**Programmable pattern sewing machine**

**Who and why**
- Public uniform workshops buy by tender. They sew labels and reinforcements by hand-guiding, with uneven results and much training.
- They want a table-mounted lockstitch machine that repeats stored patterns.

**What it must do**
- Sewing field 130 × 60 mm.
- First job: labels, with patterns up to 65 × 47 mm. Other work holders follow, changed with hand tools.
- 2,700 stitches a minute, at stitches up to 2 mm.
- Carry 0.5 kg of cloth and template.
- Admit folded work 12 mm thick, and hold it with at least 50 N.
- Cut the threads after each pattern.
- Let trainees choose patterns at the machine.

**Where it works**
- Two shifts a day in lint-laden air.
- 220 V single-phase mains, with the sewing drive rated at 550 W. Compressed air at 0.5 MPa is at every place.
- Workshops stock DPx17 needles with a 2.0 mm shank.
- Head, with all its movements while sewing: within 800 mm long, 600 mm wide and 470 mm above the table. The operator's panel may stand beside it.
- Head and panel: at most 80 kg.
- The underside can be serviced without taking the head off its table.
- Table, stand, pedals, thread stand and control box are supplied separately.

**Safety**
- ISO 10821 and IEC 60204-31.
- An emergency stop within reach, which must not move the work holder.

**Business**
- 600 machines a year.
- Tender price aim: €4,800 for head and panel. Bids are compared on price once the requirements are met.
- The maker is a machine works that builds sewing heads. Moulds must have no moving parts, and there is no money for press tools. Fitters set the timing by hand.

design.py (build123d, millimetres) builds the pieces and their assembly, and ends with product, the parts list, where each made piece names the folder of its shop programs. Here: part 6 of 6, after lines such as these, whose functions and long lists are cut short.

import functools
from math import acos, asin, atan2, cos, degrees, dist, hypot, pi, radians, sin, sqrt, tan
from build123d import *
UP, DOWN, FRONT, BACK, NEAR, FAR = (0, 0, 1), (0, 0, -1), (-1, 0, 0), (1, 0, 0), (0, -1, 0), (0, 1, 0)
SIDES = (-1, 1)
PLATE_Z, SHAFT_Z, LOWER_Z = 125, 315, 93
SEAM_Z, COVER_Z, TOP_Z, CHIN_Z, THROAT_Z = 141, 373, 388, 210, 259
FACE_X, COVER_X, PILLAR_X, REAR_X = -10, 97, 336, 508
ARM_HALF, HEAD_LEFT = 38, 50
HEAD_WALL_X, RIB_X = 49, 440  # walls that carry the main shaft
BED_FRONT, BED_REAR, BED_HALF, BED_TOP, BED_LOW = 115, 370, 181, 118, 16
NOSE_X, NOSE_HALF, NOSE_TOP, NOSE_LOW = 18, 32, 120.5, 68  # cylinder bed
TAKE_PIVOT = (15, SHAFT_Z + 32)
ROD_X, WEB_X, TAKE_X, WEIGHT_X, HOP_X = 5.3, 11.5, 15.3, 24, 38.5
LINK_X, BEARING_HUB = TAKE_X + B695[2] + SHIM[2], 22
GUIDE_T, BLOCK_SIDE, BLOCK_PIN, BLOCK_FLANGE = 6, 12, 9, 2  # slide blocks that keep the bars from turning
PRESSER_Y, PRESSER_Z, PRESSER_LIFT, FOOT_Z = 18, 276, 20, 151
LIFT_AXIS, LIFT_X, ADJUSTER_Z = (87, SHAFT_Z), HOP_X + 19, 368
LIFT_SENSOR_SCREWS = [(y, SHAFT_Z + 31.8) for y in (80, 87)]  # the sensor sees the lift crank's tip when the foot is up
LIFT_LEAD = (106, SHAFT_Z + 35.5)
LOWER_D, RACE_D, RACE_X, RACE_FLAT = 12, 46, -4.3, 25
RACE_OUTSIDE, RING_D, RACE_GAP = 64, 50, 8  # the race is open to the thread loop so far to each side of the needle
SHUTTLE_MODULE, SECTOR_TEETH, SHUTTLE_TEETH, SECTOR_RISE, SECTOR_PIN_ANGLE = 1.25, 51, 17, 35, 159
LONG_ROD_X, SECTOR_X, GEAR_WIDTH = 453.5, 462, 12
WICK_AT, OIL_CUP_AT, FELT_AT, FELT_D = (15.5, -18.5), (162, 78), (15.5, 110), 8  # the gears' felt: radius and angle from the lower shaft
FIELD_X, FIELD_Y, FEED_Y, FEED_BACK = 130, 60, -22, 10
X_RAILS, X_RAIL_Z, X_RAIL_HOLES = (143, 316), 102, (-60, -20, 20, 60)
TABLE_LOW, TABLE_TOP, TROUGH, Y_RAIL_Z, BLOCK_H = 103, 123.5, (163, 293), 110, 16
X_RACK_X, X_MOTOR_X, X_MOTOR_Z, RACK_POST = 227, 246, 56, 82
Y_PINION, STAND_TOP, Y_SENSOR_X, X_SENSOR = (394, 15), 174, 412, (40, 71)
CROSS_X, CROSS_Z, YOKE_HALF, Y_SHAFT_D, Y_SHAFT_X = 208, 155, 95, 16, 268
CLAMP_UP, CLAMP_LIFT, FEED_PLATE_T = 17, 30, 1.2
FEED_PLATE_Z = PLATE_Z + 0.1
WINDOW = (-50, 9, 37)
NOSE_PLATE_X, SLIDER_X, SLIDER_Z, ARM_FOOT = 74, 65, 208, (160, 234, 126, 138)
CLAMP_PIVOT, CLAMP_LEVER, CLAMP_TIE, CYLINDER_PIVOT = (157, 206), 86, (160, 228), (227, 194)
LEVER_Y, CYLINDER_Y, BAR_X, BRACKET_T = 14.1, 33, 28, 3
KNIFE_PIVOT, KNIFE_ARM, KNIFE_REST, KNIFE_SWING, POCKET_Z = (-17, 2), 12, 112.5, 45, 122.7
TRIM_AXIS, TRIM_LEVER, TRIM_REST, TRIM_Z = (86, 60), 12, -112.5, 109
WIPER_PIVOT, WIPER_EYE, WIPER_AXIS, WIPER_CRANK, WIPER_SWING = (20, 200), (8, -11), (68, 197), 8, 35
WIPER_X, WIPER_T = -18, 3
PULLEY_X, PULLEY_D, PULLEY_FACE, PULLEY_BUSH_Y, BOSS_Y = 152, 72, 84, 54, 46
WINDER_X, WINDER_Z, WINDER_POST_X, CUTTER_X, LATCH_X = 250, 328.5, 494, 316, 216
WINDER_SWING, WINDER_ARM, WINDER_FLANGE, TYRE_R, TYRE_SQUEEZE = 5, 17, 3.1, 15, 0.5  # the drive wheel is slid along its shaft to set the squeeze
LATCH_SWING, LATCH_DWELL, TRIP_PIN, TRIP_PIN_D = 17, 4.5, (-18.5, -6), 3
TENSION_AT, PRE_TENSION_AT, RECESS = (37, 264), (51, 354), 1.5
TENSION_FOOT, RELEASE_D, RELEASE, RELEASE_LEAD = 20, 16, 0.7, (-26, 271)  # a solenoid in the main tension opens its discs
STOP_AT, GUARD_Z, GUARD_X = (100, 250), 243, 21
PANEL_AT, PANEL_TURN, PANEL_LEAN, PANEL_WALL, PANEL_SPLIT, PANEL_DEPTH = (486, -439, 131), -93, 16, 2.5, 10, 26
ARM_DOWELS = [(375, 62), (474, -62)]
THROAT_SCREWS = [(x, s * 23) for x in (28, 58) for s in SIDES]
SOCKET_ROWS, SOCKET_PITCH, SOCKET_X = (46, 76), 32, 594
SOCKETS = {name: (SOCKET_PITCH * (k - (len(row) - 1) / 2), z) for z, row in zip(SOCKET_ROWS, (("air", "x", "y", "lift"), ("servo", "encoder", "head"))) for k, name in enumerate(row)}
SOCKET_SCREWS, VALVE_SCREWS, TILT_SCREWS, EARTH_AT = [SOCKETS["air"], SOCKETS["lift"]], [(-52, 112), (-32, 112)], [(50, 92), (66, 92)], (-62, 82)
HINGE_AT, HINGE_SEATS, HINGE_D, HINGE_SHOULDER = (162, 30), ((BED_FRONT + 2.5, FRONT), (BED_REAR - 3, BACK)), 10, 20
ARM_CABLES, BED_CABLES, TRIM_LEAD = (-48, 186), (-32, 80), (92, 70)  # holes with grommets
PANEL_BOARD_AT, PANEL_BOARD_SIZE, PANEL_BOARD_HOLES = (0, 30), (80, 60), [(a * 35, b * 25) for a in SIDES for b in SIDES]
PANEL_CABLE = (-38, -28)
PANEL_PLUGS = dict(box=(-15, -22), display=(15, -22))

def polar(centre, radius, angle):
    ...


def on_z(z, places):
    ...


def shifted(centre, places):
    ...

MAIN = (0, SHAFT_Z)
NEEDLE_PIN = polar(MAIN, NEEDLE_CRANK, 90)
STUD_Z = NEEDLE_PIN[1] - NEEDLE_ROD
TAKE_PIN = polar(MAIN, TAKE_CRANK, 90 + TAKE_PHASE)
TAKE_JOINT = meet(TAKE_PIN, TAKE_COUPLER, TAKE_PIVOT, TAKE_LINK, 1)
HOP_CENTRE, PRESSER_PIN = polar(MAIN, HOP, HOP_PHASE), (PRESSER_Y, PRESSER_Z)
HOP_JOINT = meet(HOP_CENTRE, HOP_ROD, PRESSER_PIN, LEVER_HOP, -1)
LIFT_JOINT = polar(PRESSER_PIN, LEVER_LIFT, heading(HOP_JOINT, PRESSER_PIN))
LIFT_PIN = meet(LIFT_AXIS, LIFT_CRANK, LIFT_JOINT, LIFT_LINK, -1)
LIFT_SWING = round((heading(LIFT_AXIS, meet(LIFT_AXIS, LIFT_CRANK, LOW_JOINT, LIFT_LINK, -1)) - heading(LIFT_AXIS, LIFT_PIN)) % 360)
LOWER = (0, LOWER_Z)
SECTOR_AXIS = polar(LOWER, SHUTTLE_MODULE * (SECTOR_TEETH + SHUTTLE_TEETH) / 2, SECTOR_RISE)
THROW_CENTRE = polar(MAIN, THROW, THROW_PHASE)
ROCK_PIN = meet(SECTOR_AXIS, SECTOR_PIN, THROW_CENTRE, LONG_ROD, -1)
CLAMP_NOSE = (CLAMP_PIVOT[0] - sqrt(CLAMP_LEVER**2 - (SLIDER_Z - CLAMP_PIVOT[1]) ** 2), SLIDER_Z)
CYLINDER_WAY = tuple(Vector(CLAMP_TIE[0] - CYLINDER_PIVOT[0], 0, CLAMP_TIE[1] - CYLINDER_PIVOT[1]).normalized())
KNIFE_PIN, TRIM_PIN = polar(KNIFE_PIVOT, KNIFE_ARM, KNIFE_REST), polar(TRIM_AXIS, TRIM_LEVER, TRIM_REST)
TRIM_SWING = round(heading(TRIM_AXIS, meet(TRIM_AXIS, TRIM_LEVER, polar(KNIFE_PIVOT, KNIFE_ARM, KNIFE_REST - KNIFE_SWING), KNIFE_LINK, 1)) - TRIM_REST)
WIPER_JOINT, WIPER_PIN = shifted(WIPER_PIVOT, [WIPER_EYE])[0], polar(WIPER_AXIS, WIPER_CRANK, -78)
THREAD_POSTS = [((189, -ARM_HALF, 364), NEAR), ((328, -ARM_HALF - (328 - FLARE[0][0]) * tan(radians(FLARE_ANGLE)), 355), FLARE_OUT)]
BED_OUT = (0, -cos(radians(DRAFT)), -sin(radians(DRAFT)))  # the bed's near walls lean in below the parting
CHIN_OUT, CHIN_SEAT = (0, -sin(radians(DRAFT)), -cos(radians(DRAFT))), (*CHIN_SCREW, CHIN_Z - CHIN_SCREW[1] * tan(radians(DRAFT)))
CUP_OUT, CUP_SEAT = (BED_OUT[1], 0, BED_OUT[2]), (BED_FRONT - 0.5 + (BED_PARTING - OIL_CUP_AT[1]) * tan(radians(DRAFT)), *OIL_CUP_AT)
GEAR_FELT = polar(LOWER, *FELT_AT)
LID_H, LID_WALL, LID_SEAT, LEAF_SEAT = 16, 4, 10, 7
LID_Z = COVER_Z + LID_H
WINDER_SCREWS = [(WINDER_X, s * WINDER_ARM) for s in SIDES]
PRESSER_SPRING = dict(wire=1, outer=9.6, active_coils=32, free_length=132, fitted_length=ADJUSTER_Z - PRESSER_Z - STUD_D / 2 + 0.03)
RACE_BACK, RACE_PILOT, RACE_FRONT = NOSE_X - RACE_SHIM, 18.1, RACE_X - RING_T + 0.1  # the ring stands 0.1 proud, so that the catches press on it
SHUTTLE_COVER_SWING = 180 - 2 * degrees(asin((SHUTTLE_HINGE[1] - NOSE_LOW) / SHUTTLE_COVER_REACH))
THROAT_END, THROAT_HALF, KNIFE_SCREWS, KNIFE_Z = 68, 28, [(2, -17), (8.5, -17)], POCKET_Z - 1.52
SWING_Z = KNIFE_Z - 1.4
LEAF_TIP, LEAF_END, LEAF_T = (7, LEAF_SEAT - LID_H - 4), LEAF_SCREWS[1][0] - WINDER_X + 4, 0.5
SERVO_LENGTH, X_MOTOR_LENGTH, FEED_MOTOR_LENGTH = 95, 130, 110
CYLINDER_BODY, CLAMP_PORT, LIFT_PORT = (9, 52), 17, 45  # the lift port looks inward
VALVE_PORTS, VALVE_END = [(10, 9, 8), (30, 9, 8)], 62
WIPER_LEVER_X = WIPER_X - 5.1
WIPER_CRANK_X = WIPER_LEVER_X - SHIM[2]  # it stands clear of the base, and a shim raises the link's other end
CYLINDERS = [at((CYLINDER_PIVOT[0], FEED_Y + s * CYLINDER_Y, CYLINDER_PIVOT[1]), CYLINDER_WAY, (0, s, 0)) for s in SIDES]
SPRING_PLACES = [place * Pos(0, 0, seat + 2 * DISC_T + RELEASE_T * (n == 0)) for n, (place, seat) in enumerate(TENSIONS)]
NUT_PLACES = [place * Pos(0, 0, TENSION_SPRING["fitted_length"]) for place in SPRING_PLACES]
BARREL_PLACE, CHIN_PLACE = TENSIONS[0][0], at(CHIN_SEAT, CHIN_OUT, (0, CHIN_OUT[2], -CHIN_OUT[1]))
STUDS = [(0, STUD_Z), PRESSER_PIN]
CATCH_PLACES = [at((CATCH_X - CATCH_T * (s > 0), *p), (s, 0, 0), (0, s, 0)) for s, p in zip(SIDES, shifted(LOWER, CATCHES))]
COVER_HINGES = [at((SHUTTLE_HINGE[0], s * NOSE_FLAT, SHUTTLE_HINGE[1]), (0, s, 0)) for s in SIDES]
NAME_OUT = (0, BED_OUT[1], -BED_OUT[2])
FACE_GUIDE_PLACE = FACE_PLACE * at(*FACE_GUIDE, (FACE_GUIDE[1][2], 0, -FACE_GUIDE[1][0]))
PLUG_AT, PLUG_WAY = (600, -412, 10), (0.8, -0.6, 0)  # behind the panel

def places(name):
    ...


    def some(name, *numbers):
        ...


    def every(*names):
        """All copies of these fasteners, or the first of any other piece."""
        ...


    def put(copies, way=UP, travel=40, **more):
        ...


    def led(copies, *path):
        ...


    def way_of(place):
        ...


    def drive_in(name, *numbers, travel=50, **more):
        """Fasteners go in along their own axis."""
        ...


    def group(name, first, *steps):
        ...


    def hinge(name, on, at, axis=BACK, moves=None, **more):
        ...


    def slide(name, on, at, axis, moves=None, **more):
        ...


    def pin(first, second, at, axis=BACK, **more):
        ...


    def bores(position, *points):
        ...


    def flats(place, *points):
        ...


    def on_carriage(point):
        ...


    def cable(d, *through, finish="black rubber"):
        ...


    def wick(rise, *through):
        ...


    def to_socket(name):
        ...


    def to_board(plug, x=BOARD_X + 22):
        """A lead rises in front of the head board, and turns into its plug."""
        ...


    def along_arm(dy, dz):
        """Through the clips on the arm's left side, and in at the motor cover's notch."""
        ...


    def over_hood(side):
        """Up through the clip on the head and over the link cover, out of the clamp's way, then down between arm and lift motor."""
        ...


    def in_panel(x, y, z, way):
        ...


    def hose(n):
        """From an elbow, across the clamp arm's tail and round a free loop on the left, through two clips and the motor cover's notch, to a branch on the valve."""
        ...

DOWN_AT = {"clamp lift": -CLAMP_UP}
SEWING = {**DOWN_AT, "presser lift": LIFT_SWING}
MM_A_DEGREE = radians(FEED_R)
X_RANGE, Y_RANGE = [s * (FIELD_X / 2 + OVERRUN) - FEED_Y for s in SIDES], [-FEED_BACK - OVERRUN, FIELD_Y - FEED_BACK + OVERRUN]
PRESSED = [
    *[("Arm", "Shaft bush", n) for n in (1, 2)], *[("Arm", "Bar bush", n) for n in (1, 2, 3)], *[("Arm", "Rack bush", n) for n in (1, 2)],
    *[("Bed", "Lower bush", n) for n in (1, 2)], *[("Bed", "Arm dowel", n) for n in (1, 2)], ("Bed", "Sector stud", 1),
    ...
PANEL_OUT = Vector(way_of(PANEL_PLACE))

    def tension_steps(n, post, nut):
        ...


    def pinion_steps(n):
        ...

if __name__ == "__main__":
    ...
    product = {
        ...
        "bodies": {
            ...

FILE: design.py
            "wiper lever": every("Wiper lever", "Wiper shim", "Wiper wire", "Wiper wire set screw") + some("Short shoulder screw", 5),
            "X pinion": every("Feed pinion", "X rotor") + some("Feed pinion set screw, thread lock", 1, 2),
            "Y pinion": some("Feed pinion", 2) + every("Feed rotor") + some("Feed pinion set screw, thread lock", 3, 4),
            "table": every("X table", "X rack", "X rack screw", "X block screw, thread lock", "Y rail", "Y rail screw", "Feed cover", "Feed cover screw, thread lock", "Bellows") + some("X block", 1, 2) + some("Rack post", 1, 2) + some("Y buffer", 1, 2),
            "Y shaft": every("Y rack shaft", "Yoke", "Yoke set screw, thread lock", "Cross rod", "Cross rod set screw, thread lock"),
            "carriage": every("Clamp arm", "Y block", "Y block screw, thread lock", "Feed plate", "Feed plate screw, thread lock", "Feed plate clamp", "Cross bush", "Cross bush set screw, thread lock", "Lever pin", "Gib screw") + some("Gib", 1, 2) + some("Lever tie", 2) + some("Long shoulder screw", 5, 6),
            "clamp levers": every("Lever tie") + some("Clamp lever", 1, 2) + some("Long shoulder screw", 3, 4),
            "clamp": every("Clamp slider", "Frame bracket", "Frame bar", "Clamp frame", "Slider screw", "Frame bar screw, thread lock", "Clamp frame screw, thread lock"),
            **{f"cylinder {n}": some("Air cylinder", n) + some("Air elbow", n, n + 2) for n in (1, 2)},
            **{f"piston {n}": some("Cylinder rod", n) for n in (1, 2)},
        },
        "joins": [
            *[[f"{first}-1", f"{second}-{n}", "press"] for first, second, n in PRESSED],
            *[[f"Stop pin-{n}", f"Stop sleeve-{n}", "press"] for n in range(1, 5)], ["Knife pin-1", "Moving knife-1", "stake"],
            *[[f"Bar bush-{n}", f"Bar felt-{n}", "press"] for n in (1, 2, 3)], ["Shuttle driver-1", "Lower shaft-1", "clamp"],
            *[[f"Hinge rubber-{n}", f"{other}-{n}", "press"] for n in (1, 2) for other in ("Hinge pin", "Table hinge")],
            ["Bar guide-1", "Needle bar-1", "solder"], ["Name plate-1", "Bed-1", "glue"], ["Panel sole-1", "Panel back-1", "glue"],
            ["Release solenoid-1", "Tension post-1", "glue"],  # with retaining compound
            *[[foot, "Panel back-1", "glue"] for foot in some("Panel foot", 1, 2, 3, 4)], *[[pad, "X table-1", "glue"] for pad in some("Y buffer", 1, 2)],
            ["Touch display-1", "Panel front-1", "glue"],  # by a frame of foam tape
            ["Bellows-1", "Feed cover-1", "glue"], ["Bellows-1", "Clamp arm-1", "glue"],  # by self-adhesive hook and loop tape, so that it pulls off
        ],
        "joints": [
            hinge("main shaft", "frame", (HEAD_WALL_X, *MAIN), after=SEWING),
            hinge("hand pulley", "frame", (PULLEY_X, -ARM_HALF, SHAFT_Z), FAR),
            hinge("needle rod", "main shaft", (ROD_X + 3, *NEEDLE_PIN)),
            slide("needle bar", "frame", (0, 0, STUD_Z), UP),
            hinge("take-up lever", "main shaft", (TAKE_X + 3, *TAKE_PIN)),
            hinge("take-up link", "frame", (LINK_X + 2, *TAKE_PIVOT)),
            hinge("hop rod", "main shaft", (HOP_X + 3, *HOP_CENTRE)),
            slide("presser", "frame", (0, *PRESSER_PIN), UP),
            *[slide(f"block {n}", "frame", (FACE_X - GUIDE_T / 2, *p), UP) for n, p in enumerate(STUDS, 1)],
            hinge("presser lever", "presser", (HOP_X - 1.5, *PRESSER_PIN)),
            hinge("presser lift", "frame", (LIFT_X, *LIFT_AXIS), moves="lift crank", range=[0, LIFT_SWING], after=DOWN_AT),
            hinge("lift link", "lift crank", (HOP_X + 1.5, *LIFT_PIN)),
            hinge("long rod", "main shaft", (LONG_ROD_X + 4, *THROW_CENTRE)),
            hinge("sector", "frame", (SECTOR_X + 6, *SECTOR_AXIS)),
            hinge("lower shaft", "frame", (NOSE_X, *LOWER)),
            hinge("shuttle", "frame", (RACE_X + 2, *LOWER)),
            hinge("shuttle cover", "frame", COVER_HINGES[0].position, NEAR, range=[0, SHUTTLE_COVER_SWING], holds_by=every("Cover wave washer", "Shuttle cover")),
            *[hinge(f"catch {n}", "frame", p.position, holds_by=some("Catch wave washer", n) + some("Ring catch", n), after={"shuttle cover": SHUTTLE_COVER_SWING}) for n, p in enumerate(CATCH_PLACES, 1)],
            slide("tension release", "frame", BARREL_PLACE.position, NEAR, "release plunger", range=[0, RELEASE]),
            slide("release washer", "frame", SPRING_PLACES[0].position, NEAR, range=[0, RELEASE]),
            hinge("winder latch", "frame", (LATCH_X, 0, LID_Z), DOWN, range=[0, LATCH_SWING], holds_by=every("Trip pin", "Winder latch")),  # 0: it winds
            hinge("winder swing", "frame", (*WINDER_SCREWS[1], LID_Z), DOWN, range=[0, WINDER_SWING]),
            hinge("winder", "winder swing", (WINDER_X, 0, LID_Z), UP),
            hinge("trimmer", "frame", (*TRIM_AXIS, TRIM_Z), UP, "swing lever", range=[0, TRIM_SWING]),
            hinge("knife link", "swing lever", (*TRIM_PIN, SWING_Z + 0.7), UP),
            hinge("moving knife", "frame", (*KNIFE_PIVOT, KNIFE_Z + 0.5), UP),
            hinge("wiper", "frame", (WIPER_X, *WIPER_AXIS), moves="wiper crank", range=[-WIPER_SWING, 0], after=DOWN_AT),
            hinge("wiper link", "wiper crank", (WIPER_CRANK_X - 1.5, *WIPER_PIN)),
            hinge("wiper lever", "frame", (WIPER_LEVER_X + 2.5, *WIPER_PIVOT)),
            slide("X feed", "frame", (X_RAILS[0], FEED_Y, X_RAIL_Z + 8), FAR, "table", range=X_RANGE, after=DOWN_AT),
            hinge("X pinion", "frame", (X_MOTOR_X, 0, X_MOTOR_Z)),
            slide("Y feed", "table", (CROSS_X, FEED_Y, Y_RAIL_Z + 8), BACK, "carriage", range=Y_RANGE, after=DOWN_AT),
            slide("Y shaft", "frame", (PILLAR_X, 0, CROSS_Z), BACK),
            hinge("Y pinion", "frame", (*Y_PINION, STAND_TOP), UP),
            slide("clamp lift", "carriage", (SLIDER_X + 4, FEED_Y, 195), UP, "clamp", range=[-CLAMP_UP, CLAMP_LIFT - CLAMP_UP]),
            hinge("clamp levers", "carriage", on_carriage(CLAMP_PIVOT), FAR),
            *[hinge(f"cylinder {n + 1}", "carriage", p.position, FAR) for n, p in enumerate(CYLINDERS)],
            *[slide(f"piston {n + 1}", f"cylinder {n + 1}", (p * Pos(0, 0, CYLINDER_BODY[1])).position, CYLINDER_WAY) for n, p in enumerate(CYLINDERS)],
        ],
        "loops": [
            pin("needle rod", "needle bar", (ROD_X + 3, 0, STUD_Z)),
            *[pin(f"block {n}", bar, (FACE_X - GUIDE_T / 2, *p)) for n, (bar, p) in enumerate(zip(("needle bar", "presser"), STUDS), 1)],
            pin("take-up lever", "take-up link", (TAKE_X + 2, *TAKE_JOINT)),
            pin("presser lever", "hop rod", (HOP_X - 1.5, *HOP_JOINT)),
            pin("presser lever", "lift link", (HOP_X - 1.5, *LIFT_JOINT)),
            pin("long rod", "sector", (LONG_ROD_X + 4, *ROCK_PIN)),
            pin("knife link", "moving knife", (*KNIFE_PIN, SWING_Z + 0.7), UP),
            pin("wiper link", "wiper lever", (WIPER_CRANK_X - 1.5, *WIPER_JOINT)),
            pin("Y shaft", "carriage", (CROSS_X, FEED_Y, CROSS_Z), UP, type="slot", along=list(FAR)),
            pin("clamp", "clamp levers", (CLAMP_NOSE[0], FEED_Y - LEVER_Y - 2.5, CLAMP_NOSE[1]), FAR, type="slot", along=list(BACK)),
            *[pin(f"piston {n + 1}", "clamp levers", (CLAMP_TIE[0], FEED_Y + s * CYLINDER_Y, CLAMP_TIE[1]), FAR) for n, s in enumerate(SIDES)],
        ],
        "couples": [
            {"follows": "hand pulley", "drive": "main shaft", "ratio": 1, "between": every("Pulley gear", "Mitre gear")},
            {"follows": "lower shaft", "drive": "sector", "ratio": -SECTOR_TEETH / SHUTTLE_TEETH, "between": every("Shuttle pinion", "Sector")},
            {"follows": "winder", "drive": "main shaft", "friction": True, "ratio": (SHAFT_Z - WINDER_Z) / TYRE_R, "between": every("Winder tyre", "Winder drive wheel")},  # only while it is swung in
            {"follows": "X pinion", "drive": "X feed", "ratio": -1 / MM_A_DEGREE, "between": every("Feed pinion", "X rack")},
            {"follows": "Y pinion", "drive": "Y shaft", "ratio": 1 / MM_A_DEGREE, "between": ["Feed pinion-2", "Y rack shaft-1"]},
        ],
        "followers": [
            {"joint": "shuttle", "between": every("Shuttle", "Shuttle driver"), "pushed": True},
            {"joint": "winder swing", "between": every("Trip pin", "Winder latch"), "toward": 1},
            {"joint": "release washer", "between": every("Release washer", "Release plunger"), "toward": -1},
        ],
        "bends": [every("Fixed knife", "Moving knife"), every("Gear felt", "Shuttle pinion")],
        "stops": [
            *[{"joint": "X feed", "at": end, "between": ["X block-1", f"Stop sleeve-{n}"]} for n, end in enumerate(X_RANGE, 1)],
            *[{"joint": "Y feed", "at": end, "between": ["Y block-1", f"Y buffer-{n}"]} for n, end in enumerate(Y_RANGE, 1)],
            *[{"joint": "winder latch", "at": end, "between": every("Winder latch", "Trip pin")} for end in (0, LATCH_SWING)],
            *[{"joint": "tension release", "at": end, "between": every("Release plunger", "Release solenoid")} for end in (0, RELEASE)],
            *[{"joint": "shuttle cover", "at": end, "between": every("Shuttle cover", other)} for end, other in ((0, "Work plate"), (SHUTTLE_COVER_SWING, "Bed"))],
            {"joint": "clamp lift", "at": -CLAMP_UP, "between": every("Clamp frame", "Feed plate")},
            {"joint": "clamp lift", "at": CLAMP_LIFT - CLAMP_UP, "between": every("Cylinder rod", "Air cylinder")},
        ],
        "drives": [
            {"joint": "main shaft", "by": every("Servo", "Servo rotor"), "rated": 1.8, "peak": 5.4, "speed": 2700 * 6},
            {"joint": "X feed", "by": every("X motor", "X rotor"), "rated": 225, "peak": 450, "speed": 500},
            {"joint": "Y feed", "by": every("Feed motor", "Feed rotor"), "rated": 200, "peak": 400, "speed": 500},
            {"joint": "presser lift", "by": every("Lift motor", "Lift rotor"), "rated": 0.8, "peak": 1.2, "speed": 1200},
            {"joint": "clamp lift", "by": every("Air cylinder", "Cylinder rod"), "rated": 60, "peak": 70, "speed": 150},  # both cylinders together give this at 0.5 MPa
            {"joint": "trimmer", "by": every("Trimmer solenoid", "Trimmer armature"), "rated": 0.2, "peak": 0.4, "speed": 1500},
            {"joint": "wiper", "by": every("Wiper solenoid", "Wiper armature"), "rated": 0.03, "peak": 0.05, "speed": 800},
            {"joint": "tension release", "by": every("Release solenoid", "Release plunger"), "rated": 6, "peak": 12, "speed": 50},
        ],
        "tools": [{"on": "Feed plate-1", "at": [WINDOW[1] + 5, FEED_Y, FEED_PLATE_Z + FEED_PLATE_T], "payload_kg": 0.5}],
        "springs": [{"copy": "Presser spring-1", "from": ["presser", [0, PRESSER_Y, ADJUSTER_Z - PRESSER_SPRING["fitted_length"]]], "to": ["frame", [0, PRESSER_Y, ADJUSTER_Z]]},
                    *[{"copy": f"Tension spring-{n}", "from": ["release washer" if n == 1 else "frame", list(p.position)], "to": ["frame", list(nut.position)]} for n, (p, nut) in enumerate(zip(SPRING_PLACES, NUT_PLACES), 1)],
                    {"copy": "Winder spring-1", "from": ["frame", [WINDER_X + LEAF_END, 0, COVER_Z + LEAF_SEAT]], "to": ["winder swing", [WINDER_X + LEAF_TIP[0], 0, LID_Z + LEAF_TIP[1]]]}],
        "slings": [["Bellows-1", "table", "carriage"]],
        "beside": every("Panel back"),  # the panel stands on the table, and is bolted to it where the operator wants it
        #   310 V, 8 A peak: servo drive -> servo socket -> servo; its encoder (5 V, 0.2 A) -> encoder socket. The earth core ends on the bed's earth screw.
        #   80 V (X) and 48 V (Y, presser lift), 5 A a phase: three stepper drives -> X, Y and lift sockets, each cable with its encoder's cores (5 V, 0.1 A).
        #   24 V, 3 A: head socket -> head board. It switches the trimmer (1.5 A), wiper (0.6 A), tension release (0.5 A) and the air valve's two coils (0.13 A),
        #   each with a diode across it, and feeds the three home switches (10 mA).
        #   The stop has two channels, by copper alone, to the box's safety relay: one contact of the button in series with the tilt switch, and the other contact.
        #   Either one makes the relay drop the coils' supply and have the drives brake at once; its delayed contacts cut the drives' power 0.5 s later.
        #   The box starts only if both channels have opened and closed.
        #   24 V, 0.2 A: panel plug -> panel board -> 5 V, 0.6 A and a serial line for the display.
        # Air, 0.5 MPa: inlet -> 5/2 valve -> one branch to both clamp ports, the other to both lift ports. The inlet has its regulator on the stand.
        #   The valve stays where it is without current, so a stop never moves the clamp. The white 4 mm lines below are its hoses, listed as cables
        "cables": [
            cable(7, ((562, SOCKETS["servo"][0], SHAFT_Z - 40), DOWN), *to_socket("servo")),
            cable(6, ((590, SOCKETS["encoder"][0], SHAFT_Z - 34), DOWN), ((590, SOCKETS["encoder"][0], CROSS_Z), DOWN), *to_socket("encoder")),  # behind the Y rack shaft's stroke
            cable(7, ((X_MOTOR_X + X_MOTOR_LENGTH, -10, X_MOTOR_Z), BACK), ((REAR_X - 10, -36, 76), BACK), ((REAR_X + 8, -36, 76), BACK), to_socket("x")[1]),
            cable(7, ((Y_PINION[0], Y_PINION[1] - 30, 268), NEAR), ((415, -50, 240), (0.6, 0, -0.8)), ((REAR_X - 14, -51, 186), BACK), ((REAR_X + 4, -51, 186), BACK), ((540, -42, 140), DOWN), ((548, 4, 84), DOWN), to_socket("y")[1]),
            cable(6, ((LIFT_X + 66, LIFT_AXIS[0] - 18, SHAFT_Z - 14), BACK), *along_arm(-0.5, 2), ((REAR_X + 20, 66, 294), (0.7, -0.7, 0)), ((562, 54, 262), DOWN), ((562, 48, 134), DOWN), *to_socket("lift")),
            cable(3.5, ((WIPER_X + WIPER_T + 17, *WIPER_AXIS), BACK), ((14, 66, 212), UP), ((11, 59, 280), UP), *over_hood(-1), *along_arm(-1.9, -2.5), ((REAR_X + 17, 64, 282), (0.6, -0.8, 0)), ((546, 20, 264), (0, -1, -0.3)), ((541, -9, 257), (0, -0.5, -1)), to_board("wiper")[1]),
            cable(3.5, ((WIPER_X + 24, *STOP_AT), BACK), ((17.5, 94, 262), (0, -0.5, 1)), *over_hood(1), *along_arm(1.9, -2.5), ((REAR_X + 18, 66, 286), (0.6, -0.8, 0)), ((542, 56, 250), DOWN), ((540, 47, 212), DOWN), to_board("stop")[1]),
            cable(2.5, ((LIFT_X - 8, LIFT_SENSOR_SCREWS[0][0] + 12, LIFT_SENSOR_SCREWS[0][1]), FAR), ((LIFT_X - 1, *LIFT_LEAD), BACK), ((LIFT_X + 50, *LIFT_LEAD), BACK), ((145, 66, 325), (0.5, -0.6, -0.6)), *along_arm(3.7, 1),
                  ((REAR_X + 16, 68, 291), (0.6, -0.8, 0)), ((538, 49, 262), DOWN), to_board("lift_home")[1]),
            cable(3, ((TENSION_AT[0] + 5, *RELEASE_LEAD), BACK), ((66, *RELEASE_LEAD), BACK), ((110, -23, 272), BACK), ((280, -23, 272), BACK), ((350, -36, 250), (0.7, -0.2, -0.7)), ((REAR_X - 40, -44, 181), BACK), ((REAR_X + 14, -44, 181), BACK), ((540, -14, 205), UP), *to_board("release")),
            cable(3.5, ((*shifted(TRIM_AXIS, [(-5, 12)])[0], TRIM_Z - 28), DOWN), ((BED_FRONT - 5, *TRIM_LEAD), BACK), ((BED_FRONT + 20, *TRIM_LEAD), BACK), ((185, 92, 48), BACK), ((265, 92, 48), BACK), ((300, 82, 66), (1, -0.6, 0.4)), ((345, 50, 76), BACK), ((400, 36, 78), (1, -0.5, 0)), ((REAR_X - 14, -28, 84), BACK), ((REAR_X + 6, -28, 84), BACK), ((534, -24, 110), UP), *to_board("trimmer")),
            cable(3.5, ((X_MOTOR_X + 27, *X_SENSOR), BACK), ((385, *X_SENSOR), BACK), ((REAR_X - 14, -26, 77), BACK), ((REAR_X + 10, -26, 77), BACK), ((536, 22, 120), UP), *to_board("x_home")),
            cable(3.5, ((Y_SENSOR_X, Y_PINION[1] - 64, CROSS_Z), NEAR), ((Y_SENSOR_X + 14, -59, 162), (1, 0, 0.5)), ((REAR_X - 14, -43, 190), BACK), ((REAR_X + 14, -43, 190), BACK), ((546, 18, 212), FAR), *to_board("y_home")),
            cable(3.5, ((REAR_X + 8, VALVE_SCREWS[0][0] + VALVE_END, VALVE_SCREWS[0][1]), FAR), ((524, 24, 128), (0.3, 0, 1)), ((531, 22, CROSS_Z), (0.3, -0.3, 1)), ((540, 7, 190), UP), *to_board("valve")),
            cable(3.5, ((REAR_X + 4, 58, 98), UP), ((528, 50, 130), UP), *to_board("tilt")),
            cable(6, (to_board("box")[1][0], BACK), ((548, 20, 178), (0, 0.5, -1)), ((558, 32, 140), DOWN), *to_socket("head")),
            cable(2.5, ((REAR_X + 0.4, EARTH_AT[0], EARTH_AT[1] - 11), (0.6, 0, -1)), ((530, -50, 64), (1, 0.4, 0)), ((SOCKET_X - 9, SOCKETS["servo"][0], SOCKETS["servo"][1] - 4), BACK), finish="green plastic"),
            cable(4, (to_socket("air")[1][0], FRONT), ((REAR_X + 22, -50, 72), (-1, 0, 1)), ((REAR_X + 8, -50, VALVE_SCREWS[0][1] - 9), UP), finish="white plastic"),
            *map(hose, range(4)),
            wick(1.5, ((139, 145, 78), NEAR), ((138, 40, 81), NEAR), ((118, 16, 83), FRONT), *[((x, *shifted(LOWER, [WICK_AT])[0]), FRONT) for x in (NOSE_X + 27, RACE_X + 1)]),  # to the shuttle's rim
            wick(-1.5, ((150, 152, 70), (1, -1, -0.6)), ((195, 100, 48), BACK), ((265, 98, 48), BACK), ((304, 86, 72), (1, -0.6, 0.4)), ((348, 50, 83), (1, -0.3, 0.2)), ((420, 12, 110), (1, -0.5, 0)), ((SECTOR_X, *GEAR_FELT), BACK)),  # to the shuttle's gears
            cable(3, in_panel(*PANEL_CABLE, 6 - PANEL_DEPTH, UP), in_panel(-26, -10, -11, (0.5, 1, 0)), in_panel(*shifted(PANEL_BOARD_AT, [PANEL_PLUGS["box"]])[0], -12, (0.3, 1, -0.6))),
            cable(3, in_panel(*shifted(PANEL_BOARD_AT, [PANEL_PLUGS["display"]])[0], -12, (0, -1, 0.6)), in_panel(15, -20, -14, NEAR), in_panel(15, -45, -PANEL_WALL - 5.5, (0, -1, 1))),
            cable(7, *[in_panel(*PANEL_CABLE, z - PANEL_DEPTH, DOWN) for z in (6, -3)], ((526, -372, 87), (-0.3, 1, -0.15)), ((503, -331, 76), (-0.2, 1, -0.4)),
                  ((498, -302, 40), DOWN), ((505, -335, 4), (0.5, -1, 0)), (PLUG_AT, PLUG_WAY), finish="dark grey rubber"),
        ],
        "order": [
            {"put": every("Bed")},
            put(some("Rubber foot", 1, 2, 3, 4), DOWN, 20), put("Lower bush", FRONT), put(some("Lower bush", 2), BACK), put("Arm dowel", UP, 20), put("Oil cup", CUP_OUT, 20),
            put("Stop pin"), put(some("Stop sleeve", 1, 2, 3, 4)), put(some("Large grommet", 2), BACK), put("Small grommet", FRONT, 15),
            *[step for n, (_, way) in enumerate(HINGE_SEATS, 1) for step in (
                group(f"hinge {n}", some("Table hinge", n), put(some("Hinge rubber", n), way), put(some("Hinge pin", n), way)), put([f"@hinge {n}"], way, 20))],
            led("Sector stud", (-26, 0, 0), (0, 0, -150)), group("sector", "Sector", put("Sector bearing", FRONT, 25), put("Rock pin", FRONT, 25)),
            led(["@sector"], (-16, 0, 0), (0, 0, 70)), put("Sector clip", UP),
            group("X drive", "X motor bracket", put(every("X motor", "X rotor"), BACK), drive_in("X motor screw", travel=140), *pinion_steps(1), put("Origin sensor", BACK), put("Sensor nut", BACK)),
            put(["@X drive"], DOWN, 100), drive_in("X bracket screw, thread lock"),
            *[put(some("X rail", n) + some("X block", n)) for n in (1, 2)],
            drive_in("X rail screw", 1, 2, 5, 6, 7, 8), drive_in("X rail screw", 3, 4, aside={block: [0, 40, 0] for block in some("X block", 1, 2)}),
            group("table", "X table", put(every("Y rail", "Y block")), drive_in("Y rail screw", 5, 6), drive_in("Y rail screw", 1, 2, 3, 4, aside={"Y block-1": [52, 0, 0]}), put(some("Y buffer", 1, 2)),
                  put(some("Rack post", 1, 2), DOWN), put("X rack", DOWN), drive_in("X rack screw")),
            put(["@table"], UP, 90), drive_in("X block screw, thread lock"),
            led("Shuttle pinion", (-15, 0, 0), (0, 0, -120)), put("Thrust collar", DOWN, 50), put("Lower shaft", FRONT, 520),
            put("Pinion pin", [-w for w in way_of(places("Pinion pin")[0])], 120), drive_in("Collar set screw, thread lock"), put("Gear felt", BACK, 50),
            put("Shuttle race", FRONT), put("Race shim", DOWN, 50), drive_in("Race screw"),
            group("driver", "Shuttle driver", drive_in("Driver clamp screw, thread lock")), put(["@driver"], FRONT),
            put(every("Shuttle", "Bobbin case", "Bobbin"), FRONT), put("Race ring", FRONT), put(some("Ring catch", 1, 2), FRONT), put(some("Catch wave washer", 1, 2), FRONT), put(some("Catch screw", 1, 2), FRONT),
            put("Shuttle cover", FRONT, 80), put(some("Cover wave washer", 1, 2), UP), put(some("Short shoulder screw", 1), NEAR), put(some("Short shoulder screw", 9), FAR),
            group("trimmer drive", "Solenoid plate", put(every("Trimmer solenoid", "Trimmer armature"), DOWN), drive_in("Trimmer solenoid screw"), put("Swing lever"), drive_in("Swing lever set screw, thread lock")),
            put(["@trimmer drive"], UP, 70), drive_in("Solenoid plate screw"),
            group("knife", "Knife link", put("Moving knife"), put("Knife pin", DOWN, 10)),
            group("throat plate", "Throat plate", put("Needle hole guide", UP, 10), put("Fixed knife", DOWN), drive_in("Fixed knife washer"), drive_in("Fixed knife screw, thread lock"),
                  put("Knife washer", DOWN), put(["@knife"], DOWN), put("Knife hinge screw", DOWN)),
            put(["@throat plate"]), drive_in("Throat plate screw"), put("Link hinge screw"),
            put("Work plate"), drive_in("Work plate screw"), put(some("Side cover", 1, 2)), drive_in("Side cover screw"), put("Feed cover"), drive_in("Feed cover screw, thread lock"),
            put("Front cover", FRONT), drive_in("Front cover screw"), put("Rating plate", BED_OUT), drive_in("Rating plate screw"), put("Name plate", NAME_OUT),
            group("clamp arm", "Clamp arm", put("Cross bush", NEAR), put(some("Lever tie", 2), NEAR, 70)),
            put(["@clamp arm"]), drive_in("Y block screw, thread lock"), put("Bellows"), put("Feed plate", FRONT, 30), put("Feed plate clamp", FRONT, 20), drive_in("Feed plate screw, thread lock"),
            led("Yoke", (45, 0, 0), (0, 0, 100)), put("Cross rod", NEAR, 200), drive_in("Cross rod set screw, thread lock"), drive_in("Cross bush set screw, thread lock", travel=12),
            group("levers", "Lever tie", put("Clamp lever", NEAR), put(some("Clamp lever", 2), FAR)),
            put(["@levers"], UP, 60), put("Lever pin", NEAR, 60), put("Clamp slider", FRONT), put(some("Gib", 1, 2), FRONT), drive_in("Gib screw"),
            *[step for n, s in enumerate(SIDES, 1) for step in (
                group(f"cylinder {n}", some("Air cylinder", n) + some("Cylinder rod", n), put(some("Air elbow", n + 2), (0, -s, 0))),
                put([f"@cylinder {n}"], (0, s, 0)), put(some("Long shoulder screw", n + 2, n + 4), (0, s, 0)), put(some("Air elbow", n), (0, s, 0)))],
            group("stand", "Motor stand", put(some("Origin sensor", 2), NEAR), put(some("Sensor nut", 2), NEAR)),
            put(["@stand"]), drive_in("Motor stand screw"),
            *[group(f"bar bush {n}", some("Bar bush", n), put(some("Bar felt", n), UP, 10)) for n in (1, 2, 3)],
            group("arm", "Arm", put("Shaft bush", FRONT, 100), put(some("Shaft bush", 2), NEAR), put(["@bar bush 2"], DOWN), put(["@bar bush 3"], DOWN), put("Rack bush", FRONT), put(some("Rack bush", 2), BACK),
                  put("Link stud", FRONT, 80), put("Large grommet", BACK), put(some("Guard post", 1, 2), DOWN, 20), put("Guard plate", DOWN, 20), drive_in("Guard plate screw")),
            put(["@arm"], UP, 120), drive_in("Arm bolt", travel=170),
            put("Y rack shaft", BACK, 300), drive_in("Yoke set screw, thread lock"),
            group("Y drive", every("Feed motor", "Feed rotor"), *pinion_steps(2)),
            put(["@Y drive"], UP, 250), drive_in("Y motor screw", travel=220), put(every("Main bearing inner ring", "Main bearing outer ring"), BACK, 90),
            group("long rod", "Long rod", put(every("Rod bearing inner ring", "Rod bearing outer ring"), BACK, 15), put(some("Lever bearing", 2), BACK, 15)),
            led(["@long rod"], (-11, 0, 0), (0, 0, 270)), put("Rock pin clip", UP, 260), led("Eccentric", (22, 0, 0), (0, 0, 100)),
            put("Pulley gear", UP, 90), put("Pulley shaft", NEAR, 70), drive_in("Mitre gear pin", 2, travel=90),
            led("Mitre gear", (6, 0, 0), (0, 0, 90)), put("Winder drive wheel", UP, 90),
            group("hop rod", "Hop rod", put(every("Hop bearing inner ring", "Hop bearing outer ring"), BACK, 15), put("Counterweight", FRONT, 15)),
            put(["@hop rod"], FRONT, 70), put("Main shaft", BACK, 500),
            drive_in("Mitre gear pin", 1, travel=90), drive_in("Counterweight set screw, thread lock"), *[drive_in(f"{name} set screw, thread lock", n, travel=30) for name in ("Eccentric", "Bearing") for n in (1, 2)], drive_in("Drive wheel set screw, thread lock", travel=70),
            put("Coupling", BACK, 60), put(every("Servo", "Servo rotor"), BACK), drive_in("Servo screw", travel=110), drive_in("Coupling set screw, thread lock", travel=70),
            put("Presser lever", FAR, 90), put(some("Short shoulder screw", 2), FRONT, 60),
            group("take-up lever", "Take-up lever", put("Lever bearing", BACK), put(every("Link bearing inner ring", "Link bearing outer ring"), BACK)), group("needle rod", "Needle rod", put(some("Needle rod bearing", 1, 2), FRONT)),
            group("take-up link", "Take-up link", put(some("Link bearing inner ring", 2) + some("Link bearing outer ring", 2), BACK)),
            put(["@take-up link"], FRONT), drive_in("Link pivot screw, thread lock"), put("Link shim", FRONT),
            {**led(["@take-up lever"], (0, 22, -4), (-50, 0, 0)), "turn": {"at": [TAKE_X, *TAKE_PIN], "axis": list(BACK), "angle": 27}}, drive_in("Link joint screw, thread lock"),
            put("Needle crank", FRONT, 50), drive_in("Crank set screw, thread lock"), put(["@needle rod"], FRONT), put("Needle bar stud", FRONT), put(["@bar bush 1"], UP, 60), put("Needle bar", UP, 230), put("Bar guide", DOWN, 10),
            put("Presser stud", FRONT, 60), put("Presser spring", UP, 120), put("Presser bar", UP, 230), drive_in("Stud set screw, thread lock"), put(some("Slide block", 1, 2), FRONT), put("Stud guide", FRONT), drive_in("Stud guide screw"),
            group("adjuster", "Presser adjuster", put("Adjuster nut", DOWN)), put(["@adjuster"], UP, 50), put("Needle bar cap"),
            led("Needle", (0, 0, -11), (-120, 0, 0)), drive_in("Needle set screw"), led("Presser foot", (0, 0, -13), (-120, 0, 0)), drive_in("Presser foot set screw"),
            group("lift drive", "Lift bracket", put(every("Lift motor", "Lift rotor"), BACK), drive_in("Lift motor screw", travel=80), put("Lift crank", FRONT), drive_in("Lift crank set screw, thread lock"),
                  put("Lift sensor", FRONT), drive_in("Lift sensor screw"), put("Lead grommet", BACK, 10)),
            put(["@lift drive"], FAR), drive_in("Lift bracket screw"), led("Lift link", (0, 0, -45), (0, 100, 0)), put(some("Short shoulder screw", 3, 4), FRONT, 60), led("Pivot lock nut", (3, 0, 0), (0, 0, -70)), put("Link cover", FRONT, 80), put(some("Cable clip", 6), FAR), drive_in("Link cover screw"),
            group("wiper", "Wiper base", put(every("Wiper solenoid", "Wiper armature"), BACK), drive_in("Wiper solenoid screw"), put("Wiper crank", FRONT), drive_in("Wiper crank set screw, thread lock"),
                  put("Wiper lever", FRONT), put(some("Long shoulder screw", 2), FRONT), put(some("Pivot lock nut", 2), BACK), put("Wiper shim", FRONT), put("Wiper link", FRONT), put(some("Short shoulder screw", 5, 6), FRONT)),
            put(["@wiper"], FAR, 100), drive_in("Wiper base screw"), put("Stop switch", FRONT), led("Switch nut", (24, 0, 0), (0, 60, 0)), led("Wiper wire", (0, 0, -9), (-120, 0, 0)), drive_in("Wiper wire set screw"),
            group("frame", "Frame bar", put("Clamp frame", DOWN), drive_in("Clamp frame screw, thread lock"), put("Frame bracket"), drive_in("Frame bar screw, thread lock")),
            led(["@frame"], (0, 0, -12), (-9.5, 0, 0), (0, -200, 0)), drive_in("Slider screw"),
            put("Hand pulley", NEAR), drive_in("Hand pulley washer"), drive_in("Hand pulley screw"),
            group("top cover", "Top cover", put("Winder base", UP, 60), put("Trip pin"), put(some("Short shoulder screw", 7, 8)), put("Winder spring", DOWN), drive_in("Winder fitting screw", 2, 3),
                  put("Winder spindle", UP, 80), put("Bobbin ring"), put("Winder wheel", DOWN), drive_in("Winder wheel set screw, thread lock"),
                  put("Winder tyre", DOWN), put(some("Bobbin", 2)), put("Winder latch", (*polar((0, 0), 1, 170), 0), 30), put("Long shoulder screw"), put("Thread cutter"), drive_in("Winder fitting screw", 1), *tension_steps(3, "Winder post", "Tension nut-2")),
            put(["@top cover"], UP, 70), drive_in("Top cover screw"),
            put("Face cover", FRONT, 5), drive_in("Face cover screw"), put("Face plug", FRONT),
            group("barrel", "Tension post", put(every("Release solenoid", "Release plunger"), FAR), drive_in("Check spring stop")),
            group("slack guide", "Slack guide", put("Slack guide nut", FAR, 10)),
            put(["@slack guide"], NEAR), *tension_steps(1, ["@barrel"], "Tension knob-1"), *tension_steps(2, "Pre-tension post", "Tension nut-1"),
            *[put(some("Thread post", n), way) for n, (_, way) in enumerate(THREAD_POSTS, 1)],
            put(some("Thread guide", 1, 2, 3), NEAR), drive_in("Thread guide screw", 1, 2, 3), put("Face guide", way_of(FACE_GUIDE_PLACE)), drive_in("Thread guide screw", 4),
            put("Chin guide", CHIN_OUT, 10), drive_in("Thread guide screw", 5, travel=15),
            put("Take-up guard", NEAR, 80), drive_in("Take-up guard screw"),
            put(some("Small plug", 1, 2, 3) + some("Large plug", 1, 2), NEAR), put(some("Small plug", 4, 5, 6)), put(some("Large plug", 3, 4), BED_OUT),
            put(some("Cable clip", 1, 2, 3, 4, 5), FAR), drive_in("Cable clip screw"),
            put("Air valve", BACK), drive_in("Valve screw"), put(some("Air branch", 1, 2), UP, 10), put("Tilt switch", BACK), drive_in("Tilt switch screw"), put("Earth terminal", BACK), put("Toothed washer", BACK), drive_in("Earth screw"),
            put(some("Board standoff", 1, 2, 3, 4), BACK), put("Head board", BACK), drive_in("Head board screw"),
            put("Connector plate", BACK), drive_in("Connector plate screw"), put(every("X socket", "Y socket", "Lift socket", "Servo socket", "Encoder socket", "Head socket", "Air inlet"), BACK),
            led(some("Stepper socket nut", 1, 2, 3), (-10, 0, 0), (0, 0, 70)), led(some("Socket nut", 1, 2, 3, 4), (-10, 0, 0), (0, 0, 70)),
            put(some("Cover spacer", 1, 2, 3, 4), BACK), put("Motor cover", BACK, 120), drive_in("Motor cover screw"),
            group("panel front", "Panel front", put("Touch display", -PANEL_OUT)),
            group("panel", "Panel back", put("Panel grommet", -PANEL_OUT), put("Panel sole", PANEL_OUT, 100), put(some("Panel foot", 1, 2, 3, 4), DOWN), put("Panel board", PANEL_OUT), drive_in("Panel board screw"), put(["@panel front"], PANEL_OUT), drive_in("Panel screw")),
            put(["@panel"]), put("Panel plug"),
        ],
        "show": [
            {"move": DOWN_AT, "seconds": 0.5},
            {"move": {"presser lift": LIFT_SWING, "main shaft": 0}, "seconds": 0.4},
            *[{"move": {"main shaft": angle, "X feed": x, "Y feed": y, "presser lift": LIFT_SWING}, "seconds": 0.9, "steady": True} for angle, x, y in ((720, 0, 40), (1800, 50, 40), (2520, 50, 0), (3540, 0, 0))],
            {"move": {"trimmer": TRIM_SWING, "tension release": RELEASE, "main shaft": 3675, "presser lift": LIFT_SWING}, "seconds": 0.4},  # the knife enters the last loop, and cuts as the take-up reaches its top
            {"move": {"trimmer": 0, "presser lift": 0, "main shaft": 3600}, "seconds": 0.3},
            {"move": {"tension release": 0, "wiper": -WIPER_SWING}, "seconds": 0.3},
            {"move": {"wiper": 0}, "seconds": 0.3},
            {"move": {"clamp lift": CLAMP_LIFT - CLAMP_UP}, "seconds": 0.5},
        ],
        "tolerances": {  # needle to shuttle scatters by 0.14 at most, of the shim's 0.2; needle to needle hole by 0.16, of 0.45
            "Bed": {"general": "ISO 2768-mK", "datums": [[PILLAR_X + 5, 0, SEAM_Z], *([*p, SEAM_Z - 5] for p in ARM_DOWELS)], "features": [
                *bores(0.05, *on_z(SEAM_Z - 5, ARM_DOWELS), (NOSE_X + 13, *LOWER), (REAR_X - 16, *LOWER), (REAR_X - 16, *SECTOR_AXIS)),
                *({"at": list(p), "position": 0.1} for p in on_z(NOSE_TOP - 4, THROAT_SCREWS)), *flats(0.05, (NOSE_X, 0, LOWER_Z + 15), *((x, 90, X_RAIL_Z) for x in X_RAILS))]},
            "Arm": {"general": "ISO 2768-mK", "datums": [[PILLAR_X + 5, 0, SEAM_Z], *([*p, SEAM_Z + 5] for p in ARM_DOWELS)], "features": [
                *bores(0.06, *on_z(SEAM_Z + 5, ARM_DOWELS)), *bores(0.07, (HEAD_WALL_X + 13, *MAIN), (REAR_X - 5, *MAIN), (PILLAR_X + 8, 0, CROSS_Z), (REAR_X - 10, 0, CROSS_Z)),
                *bores(0.07, (0, 0, CHIN_Z + 12), (0, 0, TOP_Z - 15)), {"at": [RIB_X - 6, *MAIN], "position": 0.07}]},
            "Shuttle race": {"general": "ISO 2768-mK", "datums": [[0, -20, RACE_BACK], [0, 0, RACE_BACK - 2]], "features": flats(0.03, (0, 0.5 - RING_D / 2, RACE_X))},
            "Winder base": {"general": "ISO 2768-mK", "datums": [[12, 0, 0]], "features": flats(0.02, (12, 0, WINDER_FLANGE))},
            "Throat plate": {"general": "ISO 2768-fH", "datums": [[THROAT_END - 25, -10, NOSE_TOP], [0, 0, PLATE_Z - 1]], "features": [{"at": list(p), "position": 0.1} for p in on_z(NOSE_TOP + 1, THROAT_SCREWS)]},
        },
        "spec": {"grams": 69800, "volts": 220, "watts": 550, "rpm": 2700},
    }
